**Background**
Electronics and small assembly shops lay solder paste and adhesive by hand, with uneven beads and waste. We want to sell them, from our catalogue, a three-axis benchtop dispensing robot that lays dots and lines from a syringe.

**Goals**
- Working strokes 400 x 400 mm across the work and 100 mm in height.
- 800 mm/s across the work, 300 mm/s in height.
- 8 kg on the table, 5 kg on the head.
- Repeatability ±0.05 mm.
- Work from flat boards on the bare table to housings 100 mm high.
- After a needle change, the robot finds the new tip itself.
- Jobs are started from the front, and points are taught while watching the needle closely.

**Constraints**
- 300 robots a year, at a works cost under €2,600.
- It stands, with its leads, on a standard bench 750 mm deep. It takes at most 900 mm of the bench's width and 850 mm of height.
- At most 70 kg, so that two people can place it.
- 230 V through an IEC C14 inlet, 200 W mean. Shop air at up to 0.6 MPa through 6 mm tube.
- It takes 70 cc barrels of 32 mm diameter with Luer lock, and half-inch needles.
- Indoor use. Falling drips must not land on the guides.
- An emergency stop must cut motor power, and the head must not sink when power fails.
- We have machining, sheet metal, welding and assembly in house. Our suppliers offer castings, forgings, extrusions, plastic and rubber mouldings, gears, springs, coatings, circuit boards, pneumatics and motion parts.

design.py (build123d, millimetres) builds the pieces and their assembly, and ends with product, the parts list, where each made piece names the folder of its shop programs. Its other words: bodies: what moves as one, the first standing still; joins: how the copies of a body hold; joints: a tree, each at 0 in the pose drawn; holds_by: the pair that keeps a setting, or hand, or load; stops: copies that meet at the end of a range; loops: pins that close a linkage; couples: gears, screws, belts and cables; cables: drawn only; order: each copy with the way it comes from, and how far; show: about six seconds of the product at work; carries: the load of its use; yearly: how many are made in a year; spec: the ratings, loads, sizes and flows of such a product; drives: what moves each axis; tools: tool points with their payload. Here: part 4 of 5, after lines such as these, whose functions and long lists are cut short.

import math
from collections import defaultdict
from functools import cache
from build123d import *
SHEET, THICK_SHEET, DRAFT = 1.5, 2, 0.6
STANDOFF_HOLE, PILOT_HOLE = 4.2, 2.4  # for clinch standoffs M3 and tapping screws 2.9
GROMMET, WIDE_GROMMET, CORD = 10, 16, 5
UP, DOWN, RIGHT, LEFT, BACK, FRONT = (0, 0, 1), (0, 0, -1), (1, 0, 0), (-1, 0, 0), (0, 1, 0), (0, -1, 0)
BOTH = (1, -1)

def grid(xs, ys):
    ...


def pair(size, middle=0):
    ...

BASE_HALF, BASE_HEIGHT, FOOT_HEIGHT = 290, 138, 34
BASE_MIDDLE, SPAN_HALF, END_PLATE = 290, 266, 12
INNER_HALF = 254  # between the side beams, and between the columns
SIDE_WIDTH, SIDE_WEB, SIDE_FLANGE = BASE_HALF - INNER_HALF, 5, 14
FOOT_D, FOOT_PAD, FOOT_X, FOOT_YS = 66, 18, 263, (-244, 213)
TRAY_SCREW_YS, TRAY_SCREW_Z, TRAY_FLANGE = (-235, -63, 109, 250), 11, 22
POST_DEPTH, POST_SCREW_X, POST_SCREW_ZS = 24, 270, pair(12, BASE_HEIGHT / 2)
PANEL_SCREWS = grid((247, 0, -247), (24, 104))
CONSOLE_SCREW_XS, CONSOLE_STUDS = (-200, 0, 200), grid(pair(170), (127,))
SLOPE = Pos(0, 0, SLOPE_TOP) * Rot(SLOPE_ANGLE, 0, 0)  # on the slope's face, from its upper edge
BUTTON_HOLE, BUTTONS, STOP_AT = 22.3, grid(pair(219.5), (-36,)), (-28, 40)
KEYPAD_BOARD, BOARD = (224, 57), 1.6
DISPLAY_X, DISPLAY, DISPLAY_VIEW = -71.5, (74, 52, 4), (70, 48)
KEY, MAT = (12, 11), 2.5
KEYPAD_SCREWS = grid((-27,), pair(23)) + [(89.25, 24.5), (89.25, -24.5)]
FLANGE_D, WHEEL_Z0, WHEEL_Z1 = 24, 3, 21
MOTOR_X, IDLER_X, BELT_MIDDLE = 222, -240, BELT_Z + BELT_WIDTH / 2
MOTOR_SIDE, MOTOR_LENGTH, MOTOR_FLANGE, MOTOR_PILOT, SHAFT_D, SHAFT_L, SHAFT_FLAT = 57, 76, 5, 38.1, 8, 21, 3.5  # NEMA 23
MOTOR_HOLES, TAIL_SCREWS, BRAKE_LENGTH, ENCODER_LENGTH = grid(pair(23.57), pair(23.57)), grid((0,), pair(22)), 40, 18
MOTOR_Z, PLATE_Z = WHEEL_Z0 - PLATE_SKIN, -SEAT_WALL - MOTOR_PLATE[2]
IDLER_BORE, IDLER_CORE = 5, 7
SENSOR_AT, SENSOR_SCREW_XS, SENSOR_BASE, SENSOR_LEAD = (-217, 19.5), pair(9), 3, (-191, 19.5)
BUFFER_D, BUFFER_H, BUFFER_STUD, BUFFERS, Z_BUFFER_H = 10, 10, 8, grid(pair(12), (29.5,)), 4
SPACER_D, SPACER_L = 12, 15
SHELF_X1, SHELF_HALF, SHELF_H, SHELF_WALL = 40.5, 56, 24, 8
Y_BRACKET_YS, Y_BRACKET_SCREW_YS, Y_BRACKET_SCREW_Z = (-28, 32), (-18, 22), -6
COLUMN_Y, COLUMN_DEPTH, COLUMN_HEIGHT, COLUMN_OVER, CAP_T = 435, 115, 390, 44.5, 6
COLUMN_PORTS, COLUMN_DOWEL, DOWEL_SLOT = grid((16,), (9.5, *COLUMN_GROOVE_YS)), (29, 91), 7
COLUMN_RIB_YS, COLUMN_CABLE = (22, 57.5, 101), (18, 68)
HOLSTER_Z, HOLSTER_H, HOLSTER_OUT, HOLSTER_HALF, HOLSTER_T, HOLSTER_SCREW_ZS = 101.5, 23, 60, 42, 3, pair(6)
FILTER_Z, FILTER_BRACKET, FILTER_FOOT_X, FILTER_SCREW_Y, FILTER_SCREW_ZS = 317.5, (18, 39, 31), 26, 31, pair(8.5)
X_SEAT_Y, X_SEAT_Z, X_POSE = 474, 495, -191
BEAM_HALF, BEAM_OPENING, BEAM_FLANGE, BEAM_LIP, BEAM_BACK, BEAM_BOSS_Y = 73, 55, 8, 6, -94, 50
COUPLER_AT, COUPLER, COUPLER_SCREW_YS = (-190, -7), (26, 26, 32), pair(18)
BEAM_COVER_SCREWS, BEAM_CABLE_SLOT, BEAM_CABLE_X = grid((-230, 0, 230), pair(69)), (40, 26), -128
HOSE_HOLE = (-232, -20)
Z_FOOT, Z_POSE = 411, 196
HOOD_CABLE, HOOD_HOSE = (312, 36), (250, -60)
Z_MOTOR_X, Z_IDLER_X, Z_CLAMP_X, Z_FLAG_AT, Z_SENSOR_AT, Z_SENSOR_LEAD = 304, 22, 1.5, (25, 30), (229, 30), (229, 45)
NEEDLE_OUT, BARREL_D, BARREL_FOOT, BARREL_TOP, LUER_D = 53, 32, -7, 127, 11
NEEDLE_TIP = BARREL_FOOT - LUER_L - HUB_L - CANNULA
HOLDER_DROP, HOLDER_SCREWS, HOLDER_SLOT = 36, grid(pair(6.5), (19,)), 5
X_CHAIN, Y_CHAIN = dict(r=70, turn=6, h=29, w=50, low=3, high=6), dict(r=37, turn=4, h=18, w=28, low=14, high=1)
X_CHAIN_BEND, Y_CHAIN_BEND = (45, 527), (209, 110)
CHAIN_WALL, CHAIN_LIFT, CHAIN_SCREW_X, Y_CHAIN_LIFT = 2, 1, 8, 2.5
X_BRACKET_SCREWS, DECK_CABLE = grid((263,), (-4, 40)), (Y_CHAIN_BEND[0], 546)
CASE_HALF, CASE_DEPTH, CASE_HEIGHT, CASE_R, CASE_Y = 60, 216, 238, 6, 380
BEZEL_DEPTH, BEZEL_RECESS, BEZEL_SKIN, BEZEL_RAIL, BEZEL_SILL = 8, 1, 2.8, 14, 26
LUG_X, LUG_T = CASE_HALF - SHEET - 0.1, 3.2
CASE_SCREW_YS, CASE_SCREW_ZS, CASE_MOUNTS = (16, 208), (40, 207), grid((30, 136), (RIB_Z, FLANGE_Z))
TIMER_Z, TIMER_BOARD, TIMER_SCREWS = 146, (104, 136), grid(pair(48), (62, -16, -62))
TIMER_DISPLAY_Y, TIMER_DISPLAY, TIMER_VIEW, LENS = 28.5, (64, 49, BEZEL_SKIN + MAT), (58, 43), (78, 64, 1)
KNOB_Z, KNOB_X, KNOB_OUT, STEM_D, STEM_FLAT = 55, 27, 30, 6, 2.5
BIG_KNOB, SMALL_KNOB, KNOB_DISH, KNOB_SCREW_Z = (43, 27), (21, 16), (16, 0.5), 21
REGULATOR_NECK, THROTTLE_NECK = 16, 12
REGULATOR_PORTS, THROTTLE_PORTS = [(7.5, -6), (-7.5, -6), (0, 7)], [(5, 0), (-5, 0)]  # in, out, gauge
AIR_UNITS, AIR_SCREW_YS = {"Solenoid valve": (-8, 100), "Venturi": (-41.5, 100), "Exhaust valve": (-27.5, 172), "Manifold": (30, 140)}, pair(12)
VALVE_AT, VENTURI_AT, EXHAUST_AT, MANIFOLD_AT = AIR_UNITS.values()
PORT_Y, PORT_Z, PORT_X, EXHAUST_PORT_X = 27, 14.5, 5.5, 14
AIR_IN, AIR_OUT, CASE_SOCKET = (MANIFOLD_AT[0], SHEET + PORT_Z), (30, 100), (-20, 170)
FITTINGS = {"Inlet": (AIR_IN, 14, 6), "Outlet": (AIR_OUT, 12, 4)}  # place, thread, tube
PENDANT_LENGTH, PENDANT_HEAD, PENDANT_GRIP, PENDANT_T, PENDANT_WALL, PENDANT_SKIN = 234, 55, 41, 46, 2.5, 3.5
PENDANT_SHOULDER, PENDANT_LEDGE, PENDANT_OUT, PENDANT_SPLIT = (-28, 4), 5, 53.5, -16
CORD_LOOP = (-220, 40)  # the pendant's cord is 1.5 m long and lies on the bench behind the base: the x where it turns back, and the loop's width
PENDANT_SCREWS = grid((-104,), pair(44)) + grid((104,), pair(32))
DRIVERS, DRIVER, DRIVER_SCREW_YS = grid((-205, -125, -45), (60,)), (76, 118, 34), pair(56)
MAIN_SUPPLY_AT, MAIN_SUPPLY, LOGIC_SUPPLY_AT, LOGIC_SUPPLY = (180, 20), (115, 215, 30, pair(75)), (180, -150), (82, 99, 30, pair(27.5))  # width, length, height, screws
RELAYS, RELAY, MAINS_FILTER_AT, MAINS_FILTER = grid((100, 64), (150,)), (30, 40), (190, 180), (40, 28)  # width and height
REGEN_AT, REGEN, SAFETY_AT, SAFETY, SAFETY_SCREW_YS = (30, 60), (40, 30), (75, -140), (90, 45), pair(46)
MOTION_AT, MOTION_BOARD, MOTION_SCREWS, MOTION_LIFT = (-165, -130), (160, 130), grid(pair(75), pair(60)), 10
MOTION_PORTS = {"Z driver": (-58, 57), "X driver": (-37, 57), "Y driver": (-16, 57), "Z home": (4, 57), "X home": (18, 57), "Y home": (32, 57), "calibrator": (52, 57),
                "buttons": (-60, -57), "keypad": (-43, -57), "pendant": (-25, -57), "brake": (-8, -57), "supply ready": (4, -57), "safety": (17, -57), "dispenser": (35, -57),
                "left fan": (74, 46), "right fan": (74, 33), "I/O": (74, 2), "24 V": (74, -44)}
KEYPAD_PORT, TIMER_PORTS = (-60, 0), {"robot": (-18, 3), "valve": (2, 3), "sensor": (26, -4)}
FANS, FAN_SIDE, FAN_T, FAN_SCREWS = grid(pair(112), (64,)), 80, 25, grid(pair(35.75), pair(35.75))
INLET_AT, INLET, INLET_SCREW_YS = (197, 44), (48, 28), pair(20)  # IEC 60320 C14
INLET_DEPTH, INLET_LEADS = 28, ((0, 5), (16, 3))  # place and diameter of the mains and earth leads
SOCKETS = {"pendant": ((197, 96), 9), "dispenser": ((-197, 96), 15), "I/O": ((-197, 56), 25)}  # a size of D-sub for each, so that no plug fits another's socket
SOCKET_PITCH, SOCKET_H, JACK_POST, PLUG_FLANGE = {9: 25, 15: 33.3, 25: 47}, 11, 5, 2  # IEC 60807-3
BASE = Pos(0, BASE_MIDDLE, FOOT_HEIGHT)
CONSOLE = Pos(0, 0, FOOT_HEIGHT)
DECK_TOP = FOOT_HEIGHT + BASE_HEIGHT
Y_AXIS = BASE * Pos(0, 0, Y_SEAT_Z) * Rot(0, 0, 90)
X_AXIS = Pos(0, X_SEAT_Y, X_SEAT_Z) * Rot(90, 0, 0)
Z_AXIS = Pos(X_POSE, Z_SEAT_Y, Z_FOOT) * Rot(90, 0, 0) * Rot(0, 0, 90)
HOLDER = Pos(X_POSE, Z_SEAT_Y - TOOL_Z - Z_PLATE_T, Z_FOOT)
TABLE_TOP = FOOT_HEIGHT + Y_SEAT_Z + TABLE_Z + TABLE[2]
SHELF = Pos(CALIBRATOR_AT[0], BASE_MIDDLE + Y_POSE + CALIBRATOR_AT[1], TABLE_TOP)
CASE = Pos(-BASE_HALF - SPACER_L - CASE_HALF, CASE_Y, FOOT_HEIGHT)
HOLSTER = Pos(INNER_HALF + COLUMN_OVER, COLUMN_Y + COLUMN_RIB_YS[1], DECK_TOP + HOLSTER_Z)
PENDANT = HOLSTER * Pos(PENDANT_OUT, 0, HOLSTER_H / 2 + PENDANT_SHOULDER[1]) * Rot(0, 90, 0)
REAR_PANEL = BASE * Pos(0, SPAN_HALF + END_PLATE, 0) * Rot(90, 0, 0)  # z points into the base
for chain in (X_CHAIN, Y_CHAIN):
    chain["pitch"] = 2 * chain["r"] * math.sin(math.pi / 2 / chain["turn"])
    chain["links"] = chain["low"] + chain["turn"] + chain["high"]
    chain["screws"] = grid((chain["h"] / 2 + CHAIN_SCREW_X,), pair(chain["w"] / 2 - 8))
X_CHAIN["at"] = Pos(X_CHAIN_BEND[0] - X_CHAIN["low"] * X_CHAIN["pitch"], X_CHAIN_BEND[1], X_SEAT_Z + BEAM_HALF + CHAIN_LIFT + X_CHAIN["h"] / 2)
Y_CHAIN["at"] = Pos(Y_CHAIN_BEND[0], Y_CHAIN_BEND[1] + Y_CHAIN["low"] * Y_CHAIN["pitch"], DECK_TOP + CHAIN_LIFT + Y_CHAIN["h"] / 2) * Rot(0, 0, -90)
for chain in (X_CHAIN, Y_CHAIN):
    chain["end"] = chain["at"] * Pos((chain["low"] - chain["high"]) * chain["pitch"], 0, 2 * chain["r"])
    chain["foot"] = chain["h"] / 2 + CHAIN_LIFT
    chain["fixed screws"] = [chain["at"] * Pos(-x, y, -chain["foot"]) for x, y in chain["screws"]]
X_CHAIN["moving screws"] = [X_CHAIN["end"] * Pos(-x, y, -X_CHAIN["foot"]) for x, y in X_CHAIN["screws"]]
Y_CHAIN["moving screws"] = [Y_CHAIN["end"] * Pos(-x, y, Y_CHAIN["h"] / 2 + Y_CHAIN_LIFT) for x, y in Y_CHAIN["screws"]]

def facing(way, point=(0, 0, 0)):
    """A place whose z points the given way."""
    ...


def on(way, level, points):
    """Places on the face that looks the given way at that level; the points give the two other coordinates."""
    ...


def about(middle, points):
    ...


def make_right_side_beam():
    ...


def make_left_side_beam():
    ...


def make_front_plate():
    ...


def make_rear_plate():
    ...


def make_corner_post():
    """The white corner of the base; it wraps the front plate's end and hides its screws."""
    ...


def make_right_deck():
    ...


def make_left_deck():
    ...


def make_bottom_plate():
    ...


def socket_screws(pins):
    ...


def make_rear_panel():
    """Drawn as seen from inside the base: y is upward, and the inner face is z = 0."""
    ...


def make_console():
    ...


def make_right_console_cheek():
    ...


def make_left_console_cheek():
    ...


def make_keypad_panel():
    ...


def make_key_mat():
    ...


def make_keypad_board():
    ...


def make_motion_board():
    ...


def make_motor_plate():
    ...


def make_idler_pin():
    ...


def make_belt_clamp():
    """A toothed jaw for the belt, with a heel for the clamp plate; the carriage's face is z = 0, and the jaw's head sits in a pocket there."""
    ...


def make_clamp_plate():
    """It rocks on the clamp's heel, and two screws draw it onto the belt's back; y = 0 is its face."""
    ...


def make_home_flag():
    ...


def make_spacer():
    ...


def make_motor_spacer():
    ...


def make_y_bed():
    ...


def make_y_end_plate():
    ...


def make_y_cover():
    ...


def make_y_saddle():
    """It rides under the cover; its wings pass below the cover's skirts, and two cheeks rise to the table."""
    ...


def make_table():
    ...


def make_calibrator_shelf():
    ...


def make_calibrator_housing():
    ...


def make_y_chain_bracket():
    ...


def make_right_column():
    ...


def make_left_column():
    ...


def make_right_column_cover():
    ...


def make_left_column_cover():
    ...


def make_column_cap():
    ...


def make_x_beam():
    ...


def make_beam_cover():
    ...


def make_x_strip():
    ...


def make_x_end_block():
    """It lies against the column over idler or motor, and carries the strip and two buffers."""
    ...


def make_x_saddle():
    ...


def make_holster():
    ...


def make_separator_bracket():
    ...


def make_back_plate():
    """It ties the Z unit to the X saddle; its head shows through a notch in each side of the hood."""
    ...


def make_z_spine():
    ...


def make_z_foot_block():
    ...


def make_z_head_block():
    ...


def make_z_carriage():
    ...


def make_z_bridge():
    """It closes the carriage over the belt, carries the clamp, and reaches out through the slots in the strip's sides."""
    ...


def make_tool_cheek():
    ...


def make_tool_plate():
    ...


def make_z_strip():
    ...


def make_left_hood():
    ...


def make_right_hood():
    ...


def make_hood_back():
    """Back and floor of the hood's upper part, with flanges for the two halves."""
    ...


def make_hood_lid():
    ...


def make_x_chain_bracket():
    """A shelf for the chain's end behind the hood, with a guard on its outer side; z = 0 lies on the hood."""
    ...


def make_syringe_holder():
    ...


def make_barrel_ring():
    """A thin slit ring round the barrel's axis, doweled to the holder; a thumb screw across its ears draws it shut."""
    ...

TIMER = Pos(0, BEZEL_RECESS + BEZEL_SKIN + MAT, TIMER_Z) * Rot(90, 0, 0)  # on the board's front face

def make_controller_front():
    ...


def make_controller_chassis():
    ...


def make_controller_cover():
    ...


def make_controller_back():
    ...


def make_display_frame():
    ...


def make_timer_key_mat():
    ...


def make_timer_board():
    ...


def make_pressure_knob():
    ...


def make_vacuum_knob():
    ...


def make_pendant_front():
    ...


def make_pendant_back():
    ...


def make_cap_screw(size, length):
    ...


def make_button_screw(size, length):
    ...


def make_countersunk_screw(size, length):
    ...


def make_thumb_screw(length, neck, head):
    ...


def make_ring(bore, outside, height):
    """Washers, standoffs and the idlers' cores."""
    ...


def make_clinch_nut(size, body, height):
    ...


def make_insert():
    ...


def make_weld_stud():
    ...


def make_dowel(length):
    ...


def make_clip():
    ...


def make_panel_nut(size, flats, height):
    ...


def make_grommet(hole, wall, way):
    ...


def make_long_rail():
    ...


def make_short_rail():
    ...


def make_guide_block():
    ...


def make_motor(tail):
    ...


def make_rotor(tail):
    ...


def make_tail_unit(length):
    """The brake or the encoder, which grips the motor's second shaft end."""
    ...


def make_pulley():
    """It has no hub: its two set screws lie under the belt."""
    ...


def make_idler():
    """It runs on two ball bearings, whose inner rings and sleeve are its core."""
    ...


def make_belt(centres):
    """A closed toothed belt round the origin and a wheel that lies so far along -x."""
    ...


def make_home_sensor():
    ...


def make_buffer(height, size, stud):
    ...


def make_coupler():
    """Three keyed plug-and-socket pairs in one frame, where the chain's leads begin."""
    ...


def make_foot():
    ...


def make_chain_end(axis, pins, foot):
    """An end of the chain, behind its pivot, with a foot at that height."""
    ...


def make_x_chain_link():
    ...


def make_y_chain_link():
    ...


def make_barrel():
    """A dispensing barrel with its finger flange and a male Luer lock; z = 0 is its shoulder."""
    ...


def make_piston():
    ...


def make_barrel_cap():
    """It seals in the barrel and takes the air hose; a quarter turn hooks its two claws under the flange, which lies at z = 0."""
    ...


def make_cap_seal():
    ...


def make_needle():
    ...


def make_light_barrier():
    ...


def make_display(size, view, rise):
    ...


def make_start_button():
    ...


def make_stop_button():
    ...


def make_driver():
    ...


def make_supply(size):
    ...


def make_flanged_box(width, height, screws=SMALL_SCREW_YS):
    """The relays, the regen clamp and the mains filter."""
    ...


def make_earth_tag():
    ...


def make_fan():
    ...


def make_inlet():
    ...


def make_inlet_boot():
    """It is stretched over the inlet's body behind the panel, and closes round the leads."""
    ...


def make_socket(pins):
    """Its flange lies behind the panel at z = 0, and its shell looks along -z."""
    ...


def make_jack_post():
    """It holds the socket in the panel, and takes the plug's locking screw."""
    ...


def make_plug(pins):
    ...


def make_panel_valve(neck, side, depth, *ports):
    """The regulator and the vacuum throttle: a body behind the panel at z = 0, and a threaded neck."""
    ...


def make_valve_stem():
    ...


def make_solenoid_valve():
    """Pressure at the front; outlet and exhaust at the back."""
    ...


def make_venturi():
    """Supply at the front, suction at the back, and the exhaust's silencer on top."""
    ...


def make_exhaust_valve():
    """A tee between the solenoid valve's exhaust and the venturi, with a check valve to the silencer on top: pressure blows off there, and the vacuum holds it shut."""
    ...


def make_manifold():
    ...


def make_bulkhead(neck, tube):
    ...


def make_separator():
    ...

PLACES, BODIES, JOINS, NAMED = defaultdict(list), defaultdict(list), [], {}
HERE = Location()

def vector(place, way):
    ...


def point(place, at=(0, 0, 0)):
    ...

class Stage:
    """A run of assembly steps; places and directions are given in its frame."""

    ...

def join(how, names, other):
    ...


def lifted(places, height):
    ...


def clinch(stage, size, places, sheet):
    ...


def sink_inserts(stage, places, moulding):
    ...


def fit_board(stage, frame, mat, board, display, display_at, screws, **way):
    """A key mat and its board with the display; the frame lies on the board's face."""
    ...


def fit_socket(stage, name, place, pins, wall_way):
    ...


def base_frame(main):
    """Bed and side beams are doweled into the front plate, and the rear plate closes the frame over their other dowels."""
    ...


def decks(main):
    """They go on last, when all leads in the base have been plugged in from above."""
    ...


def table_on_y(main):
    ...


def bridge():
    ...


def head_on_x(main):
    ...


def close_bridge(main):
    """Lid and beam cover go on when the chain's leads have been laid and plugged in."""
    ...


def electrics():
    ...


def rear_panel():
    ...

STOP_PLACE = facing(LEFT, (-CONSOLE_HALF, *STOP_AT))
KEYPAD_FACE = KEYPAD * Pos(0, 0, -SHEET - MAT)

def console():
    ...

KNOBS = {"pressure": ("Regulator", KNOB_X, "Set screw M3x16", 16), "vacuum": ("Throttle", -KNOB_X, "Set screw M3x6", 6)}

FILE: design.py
def controller():
    front = Stage("controller front", CASE)
    bezel = front.put("Controller front")
    lugs = grid(CASE_SCREW_YS[:1], CASE_SCREW_ZS)
    sink_inserts(front, [TIMER * p for p in on(DOWN, 0, TIMER_SCREWS)] + on(RIGHT, LUG_X, lugs) + on(LEFT, -LUG_X, lugs), bezel)
    fit_board(front, TIMER, "Timer key mat", "Timer board", "Timer display", (0, TIMER_DISPLAY_Y), TIMER_SCREWS, way=BACK)
    join("glue", [front.put("Display frame", facing(FRONT, (0, BEZEL_RECESS, TIMER_Z + TIMER_DISPLAY_Y)), FRONT)], bezel)
    for name, (valve, x, screw, length) in KNOBS.items():
        inside, face = facing(FRONT, (x, BEZEL_RECESS + BEZEL_SKIN, KNOB_Z)), facing(FRONT, (x, 0, KNOB_Z))
        NAMED[name] = front.step([front.add(valve, inside), front.add(valve + " stem", inside, name + " knob")], BACK)
        front.put(valve + " nut", face * Pos(0, 0, -BEZEL_RECESS), FRONT)
        front.put(name.capitalize() + " knob", face, FRONT, body=name + " knob")
        front.fix(screw, [face * facing(FRONT, (0, -STEM_FLAT - length, KNOB_SCREW_Z))], body=name + " knob")
    back = Stage("controller back", CASE * Pos(0, CASE_DEPTH, 0))
    sheet, flange_nuts = back.put("Controller back"), grid((CASE_SCREW_YS[1] - CASE_DEPTH,), CASE_SCREW_ZS)
    clinch(back, 3, on(LEFT, CASE_HALF - 2 * SHEET, flange_nuts) + on(RIGHT, 2 * SHEET - CASE_HALF, flange_nuts), sheet)
    for name, (at, _, _) in FITTINGS.items():
        back.fix(name + " fitting", on(BACK, 0, [at]))
        back.fix(name + " nut", on(FRONT, -SHEET, [at]))
    fit_socket(back, "controller", facing(FRONT, (CASE_SOCKET[0], -SHEET, CASE_SOCKET[1])), SOCKETS["dispenser"][1], FRONT)
    case = Stage("controller", CASE)
    case.put("Controller chassis")
    for piece, at in AIR_UNITS.items():
        case.put(piece, Pos(*at, SHEET), UP, 260)
        case.fix("Button screw M3x6", on(DOWN, 0, about(at, grid((0,), AIR_SCREW_YS))))
    case.take(front, FRONT)
    case.take(back, BACK)
    close_case(case, RIGHT, CASE_HALF)
    return case


def close_case(stage, way, x):
    stage.fix("Button screw M3x5", on(way, x, grid(CASE_SCREW_YS, CASE_SCREW_ZS)))


def pendant():
    unit = Stage("pendant", PENDANT)
    NAMED["pendant"] = [unit.put("Pendant front")]
    sink_inserts(unit, on(DOWN, -PENDANT_SKIN - MAT, KEYPAD_SCREWS), NAMED["pendant"][0])
    fit_board(unit, Pos(0, 0, -PENDANT_SKIN - MAT), "Key mat", "Keypad board", "Display", (DISPLAY_X, 0), KEYPAD_SCREWS, way=DOWN)
    unit.put("Cord grip", facing(RIGHT, (PENDANT_LENGTH / 2, 0, PENDANT_SPLIT)), DOWN)
    NAMED["pendant"].append(unit.put("Pendant back", HERE, DOWN))
    unit.fix("Tapping screw 9.5", on(DOWN, PENDANT_SPLIT - PENDANT_WALL, PENDANT_SCREWS))
    return unit


def link_angles(chain, phase=0):
    """The direction of each link once the bend has rolled on by so many links; the upper run keeps its height."""
    middle = chain["low"] + phase + (chain["turn"] - 1) / 2
    low, high = 140 / chain["turn"], 181 / chain["turn"]
    for _ in range(40):
        step = (low + high) / 2
        angles = [min(max(90 + (k - middle) * step, 0), 180) for k in range(chain["links"])]
        too_high = sum(math.sin(math.radians(a)) for a in angles) * chain["pitch"] > 2 * chain["r"]
        low, high = (step, high) if too_high else (low, step)
    return angles

def link_places(chain):
    places, x, z = [], 0, 0
    for angle in link_angles(chain):
        places.append(chain["at"] * Pos(x, 0, z) * Rot(0, -angle, 0))
        x, z = x + chain["pitch"] * math.cos(math.radians(angle)), z + chain["pitch"] * math.sin(math.radians(angle))
    return places


def lay_chain(main, axis, chain, body):
    main.frame = HERE
    main.put(f"{axis} chain fixed end", chain["at"], UP, 30)
    main.fix("Button screw M3x8" if axis == "X" else "Button screw M3x6", lifted(chain["fixed screws"], CHAIN_WALL + CHAIN_LIFT), 30)
    for k, place in enumerate(link_places(chain)):
        main.put(f"{axis} chain link", place, body=f"{axis} link {k + 1}", in_place="opened")


def accessories(main):
    main.frame = CASE
    main.fix("Spacer", on(LEFT, CASE_HALF + SPACER_L, CASE_MOUNTS))
    main.take(controller(), LEFT)
    main.fix("Screw M5x25", on(LEFT, CASE_HALF - SHEET, CASE_MOUNTS), 150)
    main.put("Controller cover", HERE, UP, 260)
    close_case(main, LEFT, -CASE_HALF)
    main.frame = Pos(-BASE_HALF, COLUMN_Y + COLUMN_DEPTH, DECK_TOP + FILTER_Z)
    main.put("Separator bracket", HERE, BACK)
    main.fix("Button screw M4x10", on(BACK, THICK_SHEET, grid((SIDE_WIDTH - FILTER_FOOT_X,), FILTER_SCREW_ZS)))
    NAMED["separator at"] = main.frame * Pos(THICK_SHEET + 15, 21, 0)
    main.put("Water separator", Pos(THICK_SHEET + 15, 21, 0), BACK)
    main.fix("Button screw M3x8", on(LEFT, 0, grid((FILTER_SCREW_Y,), FILTER_SCREW_ZS)))
    main.frame = HOLSTER
    holster = main.put("Holster", HERE, RIGHT)
    main.fix("Button screw M3x10", on(RIGHT, HOLSTER_T, grid((0,), HOLSTER_SCREW_ZS)), 90)
    main.take(pendant(), UP, 420)
    join("rests", NAMED["pendant"], holster)
    main.frame = HERE
    for name, lead in (("pendant", "pendant"), ("dispenser", "dispenser"), ("controller", "dispenser")):
        place, pins = NAMED[name, "socket"], SOCKETS[lead][1]
        main.put(f"Plug {pins}", place, BACK)
        main.fix("Screw M3x6", [place * p for p in on(DOWN, -SHEET - JACK_POST - PLUG_FLANGE, socket_screws(pins))])


def whole_order():
    main = Stage("robot")
    base_frame(main)
    main.take(bridge(), UP, 300)
    ports = [(side * (INNER_HALF + x), COLUMN_Y - BASE_MIDDLE + y) for side in BOTH for x, y in COLUMN_PORTS]
    main.fix("Screw M8x35", on(DOWN, BASE_HEIGHT - SIDE_FLANGE, ports), 170)
    head_on_x(main)
    main.frame = HERE
    main.put("X chain moving end", X_CHAIN["end"], UP, body="X carriage")
    main.fix("Button screw M3x8", lifted(X_CHAIN["moving screws"], CHAIN_WALL + CHAIN_LIFT), body="X carriage")
    lay_chain(main, "X", X_CHAIN, "X carriage")
    close_bridge(main)
    main.frame = BASE
    main.take(console(), FRONT)
    main.step([main.add("Screw M4x18", p) for p in on(BACK, -SPAN_HALF, CONSOLE_STUDS)], path=[[0, 40, 0], [0, 0, -200]])
    main.fix("Button screw M4x8", on(DOWN, 0, grid(CONSOLE_SCREW_XS, (-SPAN_HALF - END_PLATE / 2,))))
    main.take(electrics(), DOWN)
    for way, x in ((RIGHT, BASE_HALF), (LEFT, -BASE_HALF)):
        main.fix("Countersunk screw M4x10", on(way, x, grid(TRAY_SCREW_YS, (TRAY_SCREW_Z,))))
    main.step([main.add("Foot", Pos(x, y, -FOOT_HEIGHT)) for x, y in grid(pair(FOOT_X), FOOT_YS)], DOWN)
    main.take(rear_panel(), BACK)
    main.fix("Button screw M4x10", on(BACK, SPAN_HALF + END_PLATE + SHEET, PANEL_SCREWS))
    decks(main)
    table_on_y(main)
    main.frame = HERE
    end = Stage("Y chain bracket", HERE, "table")
    sheet = end.put("Y chain bracket", SHELF)
    clinch(end, 3, lifted(Y_CHAIN["moving screws"], THICK_SHEET), sheet)
    end.put("Y chain moving end", Y_CHAIN["end"], DOWN)
    end.fix("Button screw M3x8", [p * facing(DOWN, (0, 0, -CHAIN_WALL - Y_CHAIN_LIFT)) for p in Y_CHAIN["moving screws"]])
    main.take(end, UP)
    main.fix("Button screw M3x8", [SHELF * p for p in on(RIGHT, SHELF_X1 + THICK_SHEET, grid(Y_BRACKET_SCREW_YS, (Y_BRACKET_SCREW_Z + 1.5,)))], body="table")
    lay_chain(main, "Y", Y_CHAIN, "table")
    accessories(main)
    return main.steps


# Cables
def stops_along(corners, radius):
    """Points and directions for a lead that rounds its corners; a corner is (body, place) or a place on the frame."""
    bodies, points = zip(*((c[0], Vector(*c[1])) if isinstance(c[0], str) else ("frame", Vector(*c)) for c in corners))
    ways = [(b - a).normalized() for a, b in zip(points, points[1:])]
    stops = [(bodies[0], points[0], ways[0])]
    for k in range(1, len(points) - 1):
        cut = max(radius * math.tan(math.radians(ways[k - 1].get_angle(ways[k])) / 2), radius / 3)
        stops += [(bodies[k], points[k] - ways[k - 1] * cut, ways[k - 1]), (bodies[k], points[k] + ways[k] * cut, ways[k])]
    stops.append((bodies[-1], points[-1], ways[-1]))
    kept = [s for s, before in zip(stops, [None] + stops) if not before or (s[1] - before[1]).dot(s[2]) > 0.5]
    return [[body, [round(v, 1) for v in at], [round(v, 3) for v in way]] for body, at, way in kept]


def cable(d, finish, *corners, chain=None, after=()):
    """chain: its axis, its sizes and the lead's place across it; after: the corners beyond it."""
    through = stops_along(corners, 3.3 * d)
    if chain:
        axis, sizes, across = chain
        through += [[f"{axis} link {k + 1}", point(at, (sizes["pitch"] / 2, across, 0)), vector(at, RIGHT)] for k, at in enumerate(link_places(sizes))]
        through += stops_along(after, 3.3 * d)
    return {"d": d, "finish": finish, "through": through}


def port(name, z):
    """From a plug of the motion board straight up to that height."""
    x, y, top = point(BASE, (*about(MOTION_AT, [MOTION_PORTS[name]])[0], MOTION_LIFT + BOARD + 7))
    return (x, y, top), (x, y, z)


def terminal(at, offset, top, z):
    """From a terminal on a unit of the bottom plate straight up to that height."""
    x, y, foot = point(BASE, (at[0] + offset[0], at[1] + offset[1], THICK_SHEET + top))
    return (x, y, foot), (x, y, z)


def up_the_column(x, y, z, level, end=COUPLER_AT[0] - COUPLER[0] / 2):
    """From the base up the left column and into the beam, as far as the coupler."""
    x, y = x - INNER_HALF - COLUMN_CABLE[0] + 2, y + COLUMN_Y + COLUMN_CABLE[1]
    return (x + 55, y, level), (x, y, level), (x, y, X_SEAT_Z + z), (end, y, X_SEAT_Z + z)


def to_the_head(across, *corners):
    """The way out of the beam into the X chain, and the way from the chain's end into the hood."""
    y, low = X_CHAIN_BEND[1] + across, point(X_CHAIN["at"])[2]
    before = (BEAM_CABLE_X - 4, y, X_SEAT_Z + BEAM_BOSS_Y - 7), (BEAM_CABLE_X - 4, y, low), (point(X_CHAIN["at"])[0], y, low)
    after = [c if isinstance(c[0], str) else ("X carriage", c) for c in (point(X_CHAIN["end"], (0, across, 0)), *corners)]
    return before, dict(chain=("X", X_CHAIN, across), after=after)


def wiring():
    grey, black, red, brown, hose = "grey rubber", "black rubber", "red rubber", "brown rubber", "clear"
    main_y, logic_y, strip = MAIN_SUPPLY[1] / 2 - 7, LOGIC_SUPPLY[1] / 2 - 7, DRIVER[1] / 2 - 16
    drivers = dict(zip("ZXY", DRIVERS))
    inlet = point(REAR_PANEL, (*INLET_AT, INLET_DEPTH - SHEET))
    (_, mains_d), (earth_x, earth_d) = INLET_LEADS
    back = lambda ends: ends[::-1]
    mains_filter, safety = lambda at, z: terminal(MAINS_FILTER_AT, at, MAINS_FILTER[1], z), lambda at, z: terminal(SAFETY_AT, at, SAFETY[1], z)
    relay, regen = lambda k, at, z: terminal(RELAYS[k], at, RELAY[1], z), lambda at, z: terminal(REGEN_AT, at, REGEN[1], z)
    earth, tag = "green and yellow rubber", lambda name, out: [point(NAMED[name, "earth"], (-12, 0, z)) for z in (1, out)]
    # Each deck's earth lead has a loop, so that the deck comes right out with its lead on
    bonds = {"frame": [(246, 500, 100)], "rear panel": [(222, 510, 112)], "right deck": [(240, 110, 130), (190, 110, 140)], "console": [(228, 380, 76), (222, 60, 72)],
             "left deck": [(140, 400, 124), (-110, 410, 124), (-120, 190, 146), (-215, 190, 146)]}
    cables = [
        cable(mains_d, brown, inlet, (inlet[0], 518, inlet[2]), *back(mains_filter((7, 14), 100))),
        cable(earth_d, earth, (inlet[0] + earth_x, *inlet[1:]), (inlet[0] + earth_x, 525, inlet[2]), *back(tag("mains", 22))),
        *(cable(2.5, earth, *tag("bonding", 24 + 4 * k), *way, *back(tag(name, 14))) for k, (name, way) in enumerate(bonds.items())),
        # Mains to both supplies; that of the motors passes both stop relays
        cable(5, brown, *mains_filter((8, -14), 104), *back(terminal(LOGIC_SUPPLY_AT, (28, logic_y), 18, 104))),
        cable(5, brown, *mains_filter((-8, -14), 96), *back(relay(0, (7, 16), 96))),
        cable(5, brown, *relay(0, (7, -16), 96), *back(relay(1, (-7, -16), 96))),
        cable(5, brown, *relay(1, (7, 16), 112), *back(terminal(MAIN_SUPPLY_AT, (40, main_y), 18, 112))),
        cable(5, red, *terminal(MAIN_SUPPLY_AT, (-28, main_y), 18, 88), *back(regen((10, 0), 88))),
        cable(3, grey, *terminal(MAIN_SUPPLY_AT, (-10, main_y), 18, 116), *back(port("supply ready", 116))),
        cable(4, red, *terminal(LOGIC_SUPPLY_AT, (-25, logic_y), 18, 110), *back(port("24 V", 110))),
        # The safety relay: its feed and instant contact, and the coil and mirror contact of each stop relay
        cable(3, grey, *port("safety", 96), *back(safety((-38, -25), 96))),
        *(cable(3, grey, *safety((20 - 36 * k, 30), 104), *back(relay(k, (-7, 4), 104))) for k in range(len(RELAYS))),
    ]
    for k, (axis, at) in enumerate(drivers.items()):
        cables.append(cable(4, red, *regen((-10, 8 * k - 8), 102 - 5 * k), *back(terminal(at, (16, strip), DRIVER[2], 102 - 5 * k))))
        cables.append(cable(4, grey, *port(f"{axis} driver", 86), *back(terminal(at, (0, -strip), DRIVER[2], 86))))
    outlet = lambda axis, out, z=9 - MOTOR_LENGTH: point(NAMED[axis, "motor at"], (-MOTOR_SIDE / 2 - out, 0, MOTOR_Z + z))
    tail = -MOTOR_LENGTH - 9
    cables += [
        cable(6, black, *terminal(drivers["Y"], (-12, strip), DRIVER[2], outlet("Y", 0)[2]), outlet("Y", 50), outlet("Y", 4)),
        cable(4, grey, *terminal(drivers["Y"], (16, -strip), DRIVER[2], 86), (0, 330, 86), outlet("Y", 50, tail), outlet("Y", 0, tail)),
        cable(2.5, grey, *port("Y home", 122), point(Y_AXIS, (*SENSOR_LEAD, -42)), point(Y_AXIS, (*SENSOR_LEAD, 2.9)), point(Y_AXIS, (SENSOR_AT[0] + 12.5, SENSOR_AT[1], 2.9))),
        cable(6, black, *terminal(drivers["X"], (-12, strip), DRIVER[2], 118), *up_the_column(-3, 4, -5, 118, -232), (-212, 507, 455), (-150, 507, 455), (90, 542, 470), outlet("X", 45), outlet("X", 4)),
        cable(2.5, grey, *port("X home", 126), *up_the_column(5, -5, -6, 126, -236), (-222, 492, 510), point(X_AXIS, (*SENSOR_LEAD, -26)), point(X_AXIS, (*SENSOR_LEAD, 2.9)),
              point(X_AXIS, (SENSOR_AT[0] + 12.5, SENSOR_AT[1], 2.9))),
    ]
    # The head's three leads: a fixed one to the coupler in the beam, and a flexing one from there through the chain
    hole_x, _, hole_z = point(Z_AXIS, (*HOOD_CABLE, 0))
    in_hood = lambda across, dx, dz, y: ((hole_x + dx, X_CHAIN_BEND[1] + across, hole_z + dz), (hole_x + dx, y, hole_z + dz))
    lead = lambda y, z: point(Z_AXIS, (Z_SENSOR_LEAD[0], y, z))
    for d, colour, fixed, (before, beyond) in (
        (6, black, [*terminal(drivers["Z"], (-12, strip), DRIVER[2], 110), *up_the_column(-3, -4, 3, 110)], to_the_head(-6, *in_hood(-6, -2, -2.5, 445), (hole_x - 4, 433, 635), outlet("Z", 52), outlet("Z", 4))),
        (3, red, [*port("brake", 108), *up_the_column(2, 8, -1, 108)], to_the_head(-0.5, *in_hood(-0.5, 3.5, -4, 466), (hole_x + 3.5, 466, 660), outlet("Z", 26, tail - 15), outlet("Z", 0, tail - 15))),
        (2.5, grey, [*port("Z home", 122), *up_the_column(6, 2, 4, 122)], to_the_head(3, *in_hood(3, 4.5, 2, 425), lead(Z_SENSOR_LEAD[1], -32), lead(Z_SENSOR_LEAD[1], 4), lead(Z_SENSOR_AT[1] + 6.5, 4))),
    ):
        x, *across = fixed[-1]
        cables += [cable(d, colour, *fixed), cable(d, colour, (x + COUPLER[0], *across), (before[0][0], *across), *before, **beyond)]
    # Calibrator, through the Y chain
    fixed, barrier = point(Y_CHAIN["at"]), lambda y: ("table", point(SHELF, (20, y, 10)))
    cables.append(cable(4, grey, *port("calibrator", 120), (DECK_CABLE[0] + 6, 440, 120), (*DECK_CABLE, 148), (*DECK_CABLE, fixed[2] + 8), fixed, chain=("Y", Y_CHAIN, 0),
                        after=[("table", point(Y_CHAIN["end"])), ("table", point(Y_CHAIN["end"], (-70, 0, 0))), barrier(72), barrier(26)]))
    # Console, fans and rear sockets
    behind = lambda place, *depths: [point(CONSOLE * place, (0, 0, -z)) for z in depths]
    through_front = lambda x, z: ((x, POST_DEPTH + 30, z), (x, 4, z))
    keypad, (right_button, left_button) = KEYPAD_FACE * Pos(*KEYPAD_PORT, -BOARD), (SLOPE * Pos(*at) for at in BUTTONS)
    cables += [
        cable(3, red, *safety((-20, -32), 98), (55, 80, 98), *through_front(-185, 74), *behind(STOP_PLACE, 70, 42)),
        cable(3, grey, *safety((-8, -32), 104), (67, 74, 104), *through_front(-215.5, 84), *behind(left_button * Pos(4, 0), 42, 30)),
        cable(3, grey, *port("buttons", 84), *through_front(-223.5, 84), *behind(left_button * Pos(-4, 0), 42, 30)),
        cable(3, grey, *port("buttons", 90), (-200, 74, 90), (160, 74, 90), *through_front(219.5, 84), *behind(right_button, 42, 30)),
        cable(4, grey, *port("keypad", 80), (-180, 66, 80), (100, 62, 80), (100, -10, 80), *behind(keypad, 36, 7)),
        *(cable(2.5, black, *port(name, 112), (x * 0.7, 300, 112), (x * 1.15, 480, 106), point(REAR_PANEL, (x, z, FAN_T + 30)), point(REAR_PANEL, (x, z, FAN_T - 2))) for name, (x, z) in zip(("right fan", "left fan"), FANS)),
        *(cable(4, grey, *port(name, level), (x * 0.9, 430, level), point(REAR_PANEL, (x, z, 40)), point(REAR_PANEL, (x, z, 10))) for level, (name, ((x, z), _)) in zip((126, 136, 94), SOCKETS.items())),
    ]
    plug = lambda name, *depths: [point(NAMED[name, "socket"], (0, 0, -z)) for z in depths]
    cord = point(PENDANT, (PENDANT_LENGTH / 2 + 42, 0, PENDANT_SPLIT))
    plug_x, plug_y, _ = plug("pendant", 55)[0]
    turn_x, far_y = CORD_LOOP[0], plug_y + CORD_LOOP[1]
    on_bench = [(x, y, CORD / 2) for x, y in ((plug_x, plug_y), (turn_x, plug_y), (turn_x, far_y), (cord[0], far_y), cord[:2])]
    in_pendant = lambda x, z: point(PENDANT, (x, 0, z))
    cables += [
        cable(CORD, black, *plug("pendant", 34, 55), *on_bench, cord, in_pendant(90, PENDANT_SPLIT), in_pendant(50, -34), in_pendant(KEYPAD_PORT[0], -34), in_pendant(KEYPAD_PORT[0], -PENDANT_SKIN - MAT - BOARD - 7)),
        cable(5, black, *plug("dispenser", 34, 82), *plug("controller", 55, 34)),
    ]
    # Inside the controller
    case = lambda *corners: [point(CASE, c) for c in corners]
    timer = lambda name, *depths: [point(CASE * TIMER, (*TIMER_PORTS[name], -BOARD - z)) for z in depths]
    (in_x, in_z), (out_x, out_z), skin = AIR_IN, AIR_OUT, BEZEL_RECESS + BEZEL_SKIN
    floor_port = lambda at, x, side, out: case(*[(at[0] + x, at[1] + side * (PORT_Y + y), in_z) for y in (-3, out)])
    panel_port = lambda x, depth, at, y: case(*[(x + at[0], level, KNOB_Z + at[1]) for level in (skin + depth + 5, y)])
    regulator, throttle = lambda k, y: panel_port(KNOB_X, 45, REGULATOR_PORTS[k], y), lambda k, y: panel_port(-KNOB_X, 30, THROTTLE_PORTS[k], y)
    flex = lambda frame, x, start, edge, end: cable(0.3, "orange plastic", *[point(frame, (x, y, z)) for y, z in ((start, 1), (edge + 1.5, 1), (edge + 1.5, -BOARD - 1.2), (end, -BOARD - 1.2))])
    cables += [
        cable(4, grey, *plug("controller", -10, -40), *timer("robot", 40, 7)),
        *(cable(1.6, colour, *[(x + side, y, z) for x, y, z in timer("valve", 7, 88) + case((*VALVE_AT, 100), (*VALVE_AT, SHEET + 54))]) for colour, side in zip((red, black), pair(1.25))),
        cable(6, hose, *case((in_x, CASE_DEPTH - 12, in_z)), floor_port(MANIFOLD_AT, 0, 1, 0)[0]),
        cable(4, hose, *floor_port(MANIFOLD_AT, PORT_X, -1, 18), *back(regulator(0, 88))),
        cable(4, hose, *regulator(1, 76), *case((KNOB_X + REGULATOR_PORTS[1][0], 76, in_z), (KNOB_X + REGULATOR_PORTS[1][0], 44, in_z)), *back(floor_port(VALVE_AT, 0, -1, 29))),
        cable(4, hose, *regulator(2, 80), *back(timer("sensor", 9, 72))),
        cable(4, hose, *floor_port(VALVE_AT, PORT_X, 1, 23), *case((VALVE_AT[0] + PORT_X, 150, out_z), (out_x, 182, out_z), (out_x, CASE_DEPTH - 12, out_z))),
        cable(4, hose, *floor_port(MANIFOLD_AT, -PORT_X, -1, 15), *case((MANIFOLD_AT[0] - PORT_X, 98, 70), (THROTTLE_PORTS[0][0] - KNOB_X, 82, 70)), *back(throttle(0, 60))),
        cable(4, hose, *throttle(1, 60), *back(floor_port(VENTURI_AT, 0, -1, 17))),
        cable(4, hose, floor_port(VENTURI_AT, 0, 1, 0)[0], floor_port(EXHAUST_AT, -EXHAUST_PORT_X, -1, 0)[0]),
        cable(4, hose, floor_port(VALVE_AT, -PORT_X, 1, 0)[0], floor_port(EXHAUST_AT, EXHAUST_PORT_X, -1, 0)[0]),
        flex(CASE * TIMER, 0, TIMER_DISPLAY_Y + TIMER_DISPLAY[1] / 2, TIMER_BOARD[1] / 2, 63),
        *(flex(frame, DISPLAY_X, DISPLAY[1] / 2, KEYPAD_BOARD[1] / 2, 24) for frame in (CONSOLE * KEYPAD_FACE, PENDANT * Pos(0, 0, -PENDANT_SKIN - MAT))),
    ]
    # Air from the separator to the controller, and from there through beam, chain and hood to the barrel
    top = lambda z: point(NAMED["separator at"], (5, 7, z))
    air_in, air_out = case((in_x, CASE_DEPTH + 13, in_z), (in_x, CASE_DEPTH + 36, in_z)), case((out_x, CASE_DEPTH + 13, out_z), (out_x, CASE_DEPTH + 32, out_z))
    cables.append(cable(6, hose, top(24), top(52), (-246, air_in[1][1], top(52)[2]), (-246, *air_in[1][1:]), *back(air_in)))
    grommet = lambda z: point(X_AXIS, (*HOSE_HOLE, z))
    side = lambda y: point(Z_AXIS, (HOOD_HOSE[0], y, HOOD_HOSE[1]))
    stem = lambda z: ("holder", point(HOLDER, (0, -NEEDLE_OUT, BARREL_TOP + z)))
    slack = [(side(-70)[0], y, z) for y, z in ((425, 640), (400, 520), (345, 520), (310, 622))]  # a loop for the Z stroke
    before, beyond = to_the_head(7.5, *in_hood(7.5, -1, 4.5, 480), (hole_x - 6, 470, 751), (side(-38)[0], side(0)[1], 751), side(-38), side(-70), *slack, stem(62), stem(25))
    cables.append(cable(4, hose, *air_out, (HOSE_HOLE[0], *air_out[1][1:]), (HOSE_HOLE[0], air_out[1][1], grommet(0)[2]), grommet(-66), (BEAM_CABLE_X - 4, before[0][1], grommet(0)[2]), *before[1:], **beyond))
    return cables


# Motion
def chain_joints(axis, chain):
    angles, most = link_angles(chain), 180 / chain["turn"]
    bends = [b - a for a, b in zip([0] + angles, angles)]
    return [{"name": f"{axis} chain {k + 1}", "type": "hinge", "on": f"{axis} link {k}" if k else "frame", "moves": f"{axis} link {k + 1}", "at": point(at), "axis": vector(at, FRONT),
             "range": [round(-bend - 0.1, 2), round(most - bend + 1, 2)], "limp": True} for k, (at, bend) in enumerate(zip(link_places(chain), bends))]


def rolled(axis, chain, phase, sign, free):
    """The axis' place and its chain's hinges when the bend has rolled on; the last hinge and one lying hinge close the loop."""
    drawn, now = link_angles(chain), link_angles(chain, sign * phase)
    reach = lambda angles: sum(math.cos(math.radians(a)) for a in angles) * chain["pitch"]
    turns = [b - a for a, b in zip(drawn, now)]
    hinges = {f"{axis} chain {k + 1}": round(b - a, 3) for k, (a, b) in enumerate(zip([0] + turns, turns[:-1])) if k != free}
    return {axis: round(sign * (reach(now) - reach(drawn)), 3), **hinges}


def dispensing_show():
    """The holder is set for flat work; then to the work, down, a bead round a rectangle, up, out to the far corner and home. X and Y count in links of their chains."""
    drop, gap = HOLDER_DROP - 1, 0.4
    steps, x, y = [{"move": {"holder": -drop}, "seconds": 0.6}], 0, 0
    for to_x, to_y, z in ((1.5, 1.5, round(TABLE_TOP + gap + drop - Z_FOOT - NEEDLE_TIP, 1)), (3.5, 1.5, None), (3.5, 3.5, None), (1.5, 3.5, None), (1.5, 1.5, 0), (5, 6, None), (0, 0, None)):
        count = round(2 * max(abs(to_x - x), abs(to_y - y)))
        for k in range(1, count + 1):
            move = {**rolled("X", X_CHAIN, x + (to_x - x) * k / count, 1, 0), **rolled("Y", Y_CHAIN, y + (to_y - y) * k / count, -1, 6)}
            steps.append({"move": move, "seconds": 0.14, "steady": True})
        if z is not None:
            steps.append({"move": {"Z": z}, "seconds": 0.6})
        x, y = to_x, to_y
    return steps + [{"move": {"holder": 0}, "seconds": 0.6}]


ORDER = whole_order()

if __name__ == "__main__":
    assembly = Compound(children=[
        *[at * make_y_bed() for at in PLACES["Y bed"]],  # Y bed
        *[at * make_long_rail() for at in PLACES["Long rail"]],  # Long rail
        *[at * make_guide_block() for at in PLACES["Guide block"]],  # Guide block
        *[at * make_home_sensor() for at in PLACES["Home sensor"]],  # Home sensor
        *[at * make_idler_pin() for at in PLACES["Idler pin"]],  # Idler pin
        *[at * make_idler() for at in PLACES["Idler"]],  # Idler
        *[at * make_ring(IDLER_BORE, IDLER_CORE, WHEEL_Z1 - WHEEL_Z0) for at in PLACES["Idler core"]],  # Idler core
        *[at * make_clip() for at in PLACES["E-clip"]],  # E-clip
        *[at * make_motor(True) for at in PLACES["Double-shaft motor"]],  # Double-shaft motor
        *[at * make_rotor(True) for at in PLACES["Double-shaft motor rotor"]],  # Double-shaft motor rotor
        *[at * make_motor_plate() for at in PLACES["Motor plate"]],  # Motor plate
        *[at * make_pulley() for at in PLACES["Pulley"]],  # Pulley
        *[at * make_tail_unit(ENCODER_LENGTH) for at in PLACES["Encoder"]],  # Encoder
        *[at * make_ring(5.3, 10, 1) for at in PLACES["Washer M5"]],  # Washer M5
        *[at * make_front_plate() for at in PLACES["Front plate"]],  # Front plate
        *[at * make_rear_plate() for at in PLACES["Rear plate"]],  # Rear plate
        *[at * make_earth_tag() for at in PLACES["Earth tag"]],  # Earth tag
        *[at * make_ring(4.3, 8, 0.5) for at in PLACES["Toothed washer"]],  # Toothed washer
        *[at * make_right_side_beam() for at in PLACES["Right side beam"]],  # Right side beam
        *[at * make_dowel(10) for at in PLACES["Dowel 4x10"]],  # Dowel 4x10
        *[at * make_dowel(16) for at in PLACES["Dowel 4x16"]],  # Dowel 4x16
        *[at * make_dowel(24) for at in PLACES["Dowel 4x24"]],  # Dowel 4x24
        *[at * make_corner_post() for at in PLACES["Corner post"]],  # Corner post
        *[at * make_left_side_beam() for at in PLACES["Left side beam"]],  # Left side beam
        *[at * make_right_deck() for at in PLACES["Right deck"]],  # Right deck
        *[at * make_left_deck() for at in PLACES["Left deck"]],  # Left deck
        *[at * make_clinch_nut(3, 6.3, 1.5) for at in PLACES["Clinch nut M3"]],  # Clinch nut M3
        *[at * make_weld_stud() for at in PLACES["Weld stud"]],  # Weld stud
        *[at * make_grommet(GROMMET, SHEET, GROMMET - 2) for at in PLACES["Grommet"]],  # Grommet
        *[at * make_grommet(GROMMET, SHEET, 4) for at in PLACES["Sealing grommet"]],  # Sealing grommet
        *[at * make_y_saddle() for at in PLACES["Y saddle"]],  # Y saddle
        *[at * make_home_flag() for at in PLACES["Home flag"]],  # Home flag
        *[at * make_belt_clamp() for at in PLACES["Belt clamp"]],  # Belt clamp
        *[at * make_clamp_plate() for at in PLACES["Clamp plate"]],  # Clamp plate
        *[at * make_belt(MOTOR_X - IDLER_X) for at in PLACES["Long belt"]],  # Long belt
        *[at * make_y_end_plate() for at in PLACES["Y end plate"]],  # Y end plate
        *[at * make_buffer(BUFFER_H, 4, BUFFER_STUD) for at in PLACES["Buffer"]],  # Buffer
        *[at * make_buffer(Z_BUFFER_H, 3, 5) for at in PLACES["Z buffer"]],  # Z buffer
        *[at * make_y_cover() for at in PLACES["Y cover"]],  # Y cover
        *[at * make_table() for at in PLACES["Table"]],  # Table
        *[at * make_calibrator_shelf() for at in PLACES["Calibrator shelf"]],  # Calibrator shelf
        *[at * make_light_barrier() for at in PLACES["Light barrier"]],  # Light barrier
        *[at * make_calibrator_housing() for at in PLACES["Calibrator housing"]],  # Calibrator housing
        *[at * make_x_beam() for at in PLACES["X beam"]],  # X beam
        *[at * make_coupler() for at in PLACES["Harness coupler"]],  # Harness coupler
        *[at * make_x_saddle() for at in PLACES["X saddle"]],  # X saddle
        *[at * make_motor(False) for at in PLACES["Motor"]],  # Motor
        *[at * make_rotor(False) for at in PLACES["Motor rotor"]],  # Motor rotor
        *[at * make_x_end_block() for at in PLACES["X end block"]],  # X end block
        *[at * make_x_strip() for at in PLACES["X strip"]],  # X strip
        *[at * make_right_column() for at in PLACES["Right column"]],  # Right column
        *[at * make_right_column_cover() for at in PLACES["Right column cover"]],  # Right column cover
        *[at * make_column_cap() for at in PLACES["Column cap"]],  # Column cap
        *[at * make_left_column() for at in PLACES["Left column"]],  # Left column
        *[at * make_left_column_cover() for at in PLACES["Left column cover"]],  # Left column cover
        *[at * make_beam_cover() for at in PLACES["Beam cover"]],  # Beam cover
        *[at * make_back_plate() for at in PLACES["Back plate"]],  # Back plate
        *[at * make_z_spine() for at in PLACES["Z spine"]],  # Z spine
        *[at * make_short_rail() for at in PLACES["Short rail"]],  # Short rail
        *[at * make_guide_block() for at in PLACES["Z guide block"]],  # Z guide block
        *[at * make_z_foot_block() for at in PLACES["Z foot block"]],  # Z foot block
        *[at * make_z_head_block() for at in PLACES["Z head block"]],  # Z head block
        *[at * make_spacer() for at in PLACES["Spacer"]],  # Spacer
        *[at * make_motor_spacer() for at in PLACES["Motor spacer"]],  # Motor spacer
        *[at * make_tail_unit(BRAKE_LENGTH) for at in PLACES["Brake"]],  # Brake
        *[at * make_z_carriage() for at in PLACES["Z carriage"]],  # Z carriage
        *[at * make_belt(Z_MOTOR_X - Z_IDLER_X) for at in PLACES["Short belt"]],  # Short belt
        *[at * make_z_bridge() for at in PLACES["Z bridge"]],  # Z bridge
        *[at * make_z_strip() for at in PLACES["Z strip"]],  # Z strip
        *[at * make_left_hood() for at in PLACES["Left hood"]],  # Left hood
        *[at * make_right_hood() for at in PLACES["Right hood"]],  # Right hood
        *[at * make_hood_back() for at in PLACES["Hood back"]],  # Hood back
        *[at * make_grommet(WIDE_GROMMET, SHEET, WIDE_GROMMET - 2) for at in PLACES["Wide grommet"]],  # Wide grommet
        *[at * make_hood_lid() for at in PLACES["Hood lid"]],  # Hood lid
        *[at * make_x_chain_bracket() for at in PLACES["X chain bracket"]],  # X chain bracket
        *[at * make_tool_cheek() for at in PLACES["Tool cheek"]],  # Tool cheek
        *[at * make_tool_plate() for at in PLACES["Tool plate"]],  # Tool plate
        *[at * make_syringe_holder() for at in PLACES["Syringe holder"]],  # Syringe holder
        *[at * make_barrel_ring() for at in PLACES["Barrel ring"]],  # Barrel ring
        *[at * make_thumb_screw(20, 22, 10) for at in PLACES["Long thumb screw"]],  # Long thumb screw
        *[at * make_ring(4.3, 9, 0.8) for at in PLACES["Washer M4"]],  # Washer M4
        *[at * make_barrel() for at in PLACES["Barrel"]],  # Barrel
        *[at * make_piston() for at in PLACES["Piston"]],  # Piston
        *[at * make_barrel_cap() for at in PLACES["Barrel cap"]],  # Barrel cap
        *[at * make_cap_seal() for at in PLACES["O-ring"]],  # O-ring
        *[at * make_needle() for at in PLACES["Needle"]],  # Needle
        *[at * make_thumb_screw(16, 1, 16) for at in PLACES["Thumb screw"]],  # Thumb screw
        *[at * make_chain_end("X", False, -X_CHAIN["foot"]) for at in PLACES["X chain moving end"]],  # X chain moving end
        *[at * make_chain_end("X", True, -X_CHAIN["foot"]) for at in PLACES["X chain fixed end"]],  # X chain fixed end
        *[at * make_x_chain_link() for at in PLACES["X chain link"]],  # X chain link
        *[at * make_y_chain_bracket() for at in PLACES["Y chain bracket"]],  # Y chain bracket
        *[at * make_chain_end("Y", False, Y_CHAIN["h"] / 2 + Y_CHAIN_LIFT) for at in PLACES["Y chain moving end"]],  # Y chain moving end
        *[at * make_chain_end("Y", True, -Y_CHAIN["foot"]) for at in PLACES["Y chain fixed end"]],  # Y chain fixed end
        *[at * make_y_chain_link() for at in PLACES["Y chain link"]],  # Y chain link
        *[at * make_console() for at in PLACES["Console"]],  # Console
        *[at * make_right_console_cheek() for at in PLACES["Right console cheek"]],  # Right console cheek
        *[at * make_left_console_cheek() for at in PLACES["Left console cheek"]],  # Left console cheek
        *[at * make_ring(3, STANDOFF_HOLE, SHEET + MAT) for at in PLACES["Standoff M3x4"]],  # Standoff M3x4

        *[at * make_key_mat() for at in PLACES["Key mat"]],  # Key mat
        *[at * make_keypad_board() for at in PLACES["Keypad board"]],  # Keypad board
        *[at * make_display(DISPLAY, DISPLAY_VIEW, 1) for at in PLACES["Display"]],  # Display
        *[at * make_keypad_panel() for at in PLACES["Keypad panel"]],  # Keypad panel
        *[at * make_start_button() for at in PLACES["Start button"]],  # Start button
        *[at * make_panel_nut(22, 25, 3) for at in PLACES["Button nut"]],  # Button nut
        *[at * make_stop_button() for at in PLACES["Stop button"]],  # Stop button
        *[at * make_bottom_plate() for at in PLACES["Bottom plate"]],  # Bottom plate
        *[at * make_ring(3, STANDOFF_HOLE, MOTION_LIFT) for at in PLACES["Standoff M3x10"]],  # Standoff M3x10
        *[at * make_clinch_nut(4, 7.9, 2) for at in PLACES["Clinch nut M4"]],  # Clinch nut M4
        *[at * make_motion_board() for at in PLACES["Motion board"]],  # Motion board
        *[at * make_driver() for at in PLACES["Stepper driver"]],  # Stepper driver
        *[at * make_flanged_box(*RELAY) for at in PLACES["Stop relay"]],  # Stop relay
        *[at * make_flanged_box(*SAFETY, SAFETY_SCREW_YS) for at in PLACES["Safety relay"]],  # Safety relay
        *[at * make_flanged_box(*REGEN) for at in PLACES["Regen clamp"]],  # Regen clamp
        *[at * make_flanged_box(*MAINS_FILTER) for at in PLACES["Mains filter"]],  # Mains filter
        *[at * make_supply(MAIN_SUPPLY) for at in PLACES["Motor supply"]],  # Motor supply
        *[at * make_supply(LOGIC_SUPPLY) for at in PLACES["Logic supply"]],  # Logic supply
        *[at * make_foot() for at in PLACES["Foot"]],  # Foot
        *[at * make_rear_panel() for at in PLACES["Rear panel"]],  # Rear panel
        *[at * make_fan() for at in PLACES["Fan"]],  # Fan
        *[at * make_inlet() for at in PLACES["Mains inlet"]],  # Mains inlet
        *[at * make_inlet_boot() for at in PLACES["Inlet boot"]],  # Inlet boot
        *[at * make_socket(9) for at in PLACES["Socket 9"]],  # Socket 9
        *[at * make_socket(15) for at in PLACES["Socket 15"]],  # Socket 15
        *[at * make_socket(25) for at in PLACES["Socket 25"]],  # Socket 25
        *[at * make_jack_post() for at in PLACES["Jack post"]],  # Jack post
        *[at * make_controller_front() for at in PLACES["Controller front"]],  # Controller front
        *[at * make_insert() for at in PLACES["Insert"]],  # Insert
        *[at * make_timer_key_mat() for at in PLACES["Timer key mat"]],  # Timer key mat
        *[at * make_timer_board() for at in PLACES["Timer board"]],  # Timer board
        *[at * make_display(TIMER_DISPLAY, TIMER_VIEW, 0.8) for at in PLACES["Timer display"]],  # Timer display
        *[at * make_display_frame() for at in PLACES["Display frame"]],  # Display frame
        *[at * make_panel_valve(REGULATOR_NECK, 30, 45, *REGULATOR_PORTS) for at in PLACES["Regulator"]],  # Regulator
        *[at * make_valve_stem() for at in PLACES["Regulator stem"]],  # Regulator stem
        *[at * make_panel_nut(REGULATOR_NECK, 19, 4) for at in PLACES["Regulator nut"]],  # Regulator nut
        *[at * make_pressure_knob() for at in PLACES["Pressure knob"]],  # Pressure knob
        *[at * make_panel_valve(THROTTLE_NECK, 20, 30, *THROTTLE_PORTS) for at in PLACES["Throttle"]],  # Throttle
        *[at * make_valve_stem() for at in PLACES["Throttle stem"]],  # Throttle stem
        *[at * make_panel_nut(THROTTLE_NECK, 17, 13) for at in PLACES["Throttle nut"]],  # Throttle nut
        *[at * make_vacuum_knob() for at in PLACES["Vacuum knob"]],  # Vacuum knob
        *[at * make_controller_back() for at in PLACES["Controller back"]],  # Controller back
        *[at * make_bulkhead(*FITTINGS["Inlet"][1:]) for at in PLACES["Inlet fitting"]],  # Inlet fitting
        *[at * make_panel_nut(14, 17, 4) for at in PLACES["Inlet nut"]],  # Inlet nut
        *[at * make_bulkhead(*FITTINGS["Outlet"][1:]) for at in PLACES["Outlet fitting"]],  # Outlet fitting
        *[at * make_panel_nut(12, 14, 4) for at in PLACES["Outlet nut"]],  # Outlet nut
        *[at * make_controller_chassis() for at in PLACES["Controller chassis"]],  # Controller chassis
        *[at * make_solenoid_valve() for at in PLACES["Solenoid valve"]],  # Solenoid valve
        *[at * make_venturi() for at in PLACES["Venturi"]],  # Venturi
        *[at * make_exhaust_valve() for at in PLACES["Exhaust valve"]],  # Exhaust valve
        *[at * make_manifold() for at in PLACES["Manifold"]],  # Manifold
        *[at * make_controller_cover() for at in PLACES["Controller cover"]],  # Controller cover
        *[at * make_separator_bracket() for at in PLACES["Separator bracket"]],  # Separator bracket
        *[at * make_separator() for at in PLACES["Water separator"]],  # Water separator
        *[at * make_holster() for at in PLACES["Holster"]],  # Holster
        *[at * make_pendant_front() for at in PLACES["Pendant front"]],  # Pendant front
        *[at * make_grommet(GROMMET, PENDANT_WALL, CORD) for at in PLACES["Cord grip"]],  # Cord grip
        *[at * make_pendant_back() for at in PLACES["Pendant back"]],  # Pendant back
        *[at * make_plug(9) for at in PLACES["Plug 9"]],  # Plug 9
        *[at * make_plug(15) for at in PLACES["Plug 15"]],  # Plug 15
        *[at * make_button_screw(3, 5) for at in PLACES["Button screw M3x5"]],  # Button screw M3x5
        *[at * make_button_screw(3, 6) for at in PLACES["Button screw M3x6"]],  # Button screw M3x6
        *[at * make_button_screw(3, 8) for at in PLACES["Button screw M3x8"]],  # Button screw M3x8
        *[at * make_button_screw(3, 10) for at in PLACES["Button screw M3x10"]],  # Button screw M3x10
        *[at * make_button_screw(3, 12) for at in PLACES["Button screw M3x12"]],  # Button screw M3x12
        *[at * make_button_screw(4, 8) for at in PLACES["Button screw M4x8"]],  # Button screw M4x8
        *[at * make_button_screw(4, 10) for at in PLACES["Button screw M4x10"]],  # Button screw M4x10
        *[at * make_countersunk_screw(3, 10) for at in PLACES["Countersunk screw M3x10"]],  # Countersunk screw M3x10
        *[at * make_countersunk_screw(4, 10) for at in PLACES["Countersunk screw M4x10"]],  # Countersunk screw M4x10
        *[at * make_countersunk_screw(4, 14) for at in PLACES["Countersunk screw M4x14"]],  # Countersunk screw M4x14
        *[at * make_cap_screw(3, 6) for at in PLACES["Screw M3x6"]],  # Screw M3x6
        *[at * make_cap_screw(3, 10) for at in PLACES["Screw M3x10"]],  # Screw M3x10
        *[at * make_cap_screw(3, 16) for at in PLACES["Screw M3x16"]],  # Screw M3x16
        *[at * make_cap_screw(3, 20) for at in PLACES["Screw M3x20"]],  # Screw M3x20
        *[at * make_cap_screw(4, 6) for at in PLACES["Screw M4x6"]],  # Screw M4x6
        *[at * make_cap_screw(4, 8) for at in PLACES["Screw M4x8"]],  # Screw M4x8
        *[at * make_cap_screw(4, 12) for at in PLACES["Screw M4x12"]],  # Screw M4x12
        *[at * make_cap_screw(4, 16) for at in PLACES["Screw M4x16"]],  # Screw M4x16
        *[at * make_cap_screw(4, 18) for at in PLACES["Screw M4x18"]],  # Screw M4x18
        *[at * make_cap_screw(4, 40) for at in PLACES["Screw M4x40"]],  # Screw M4x40
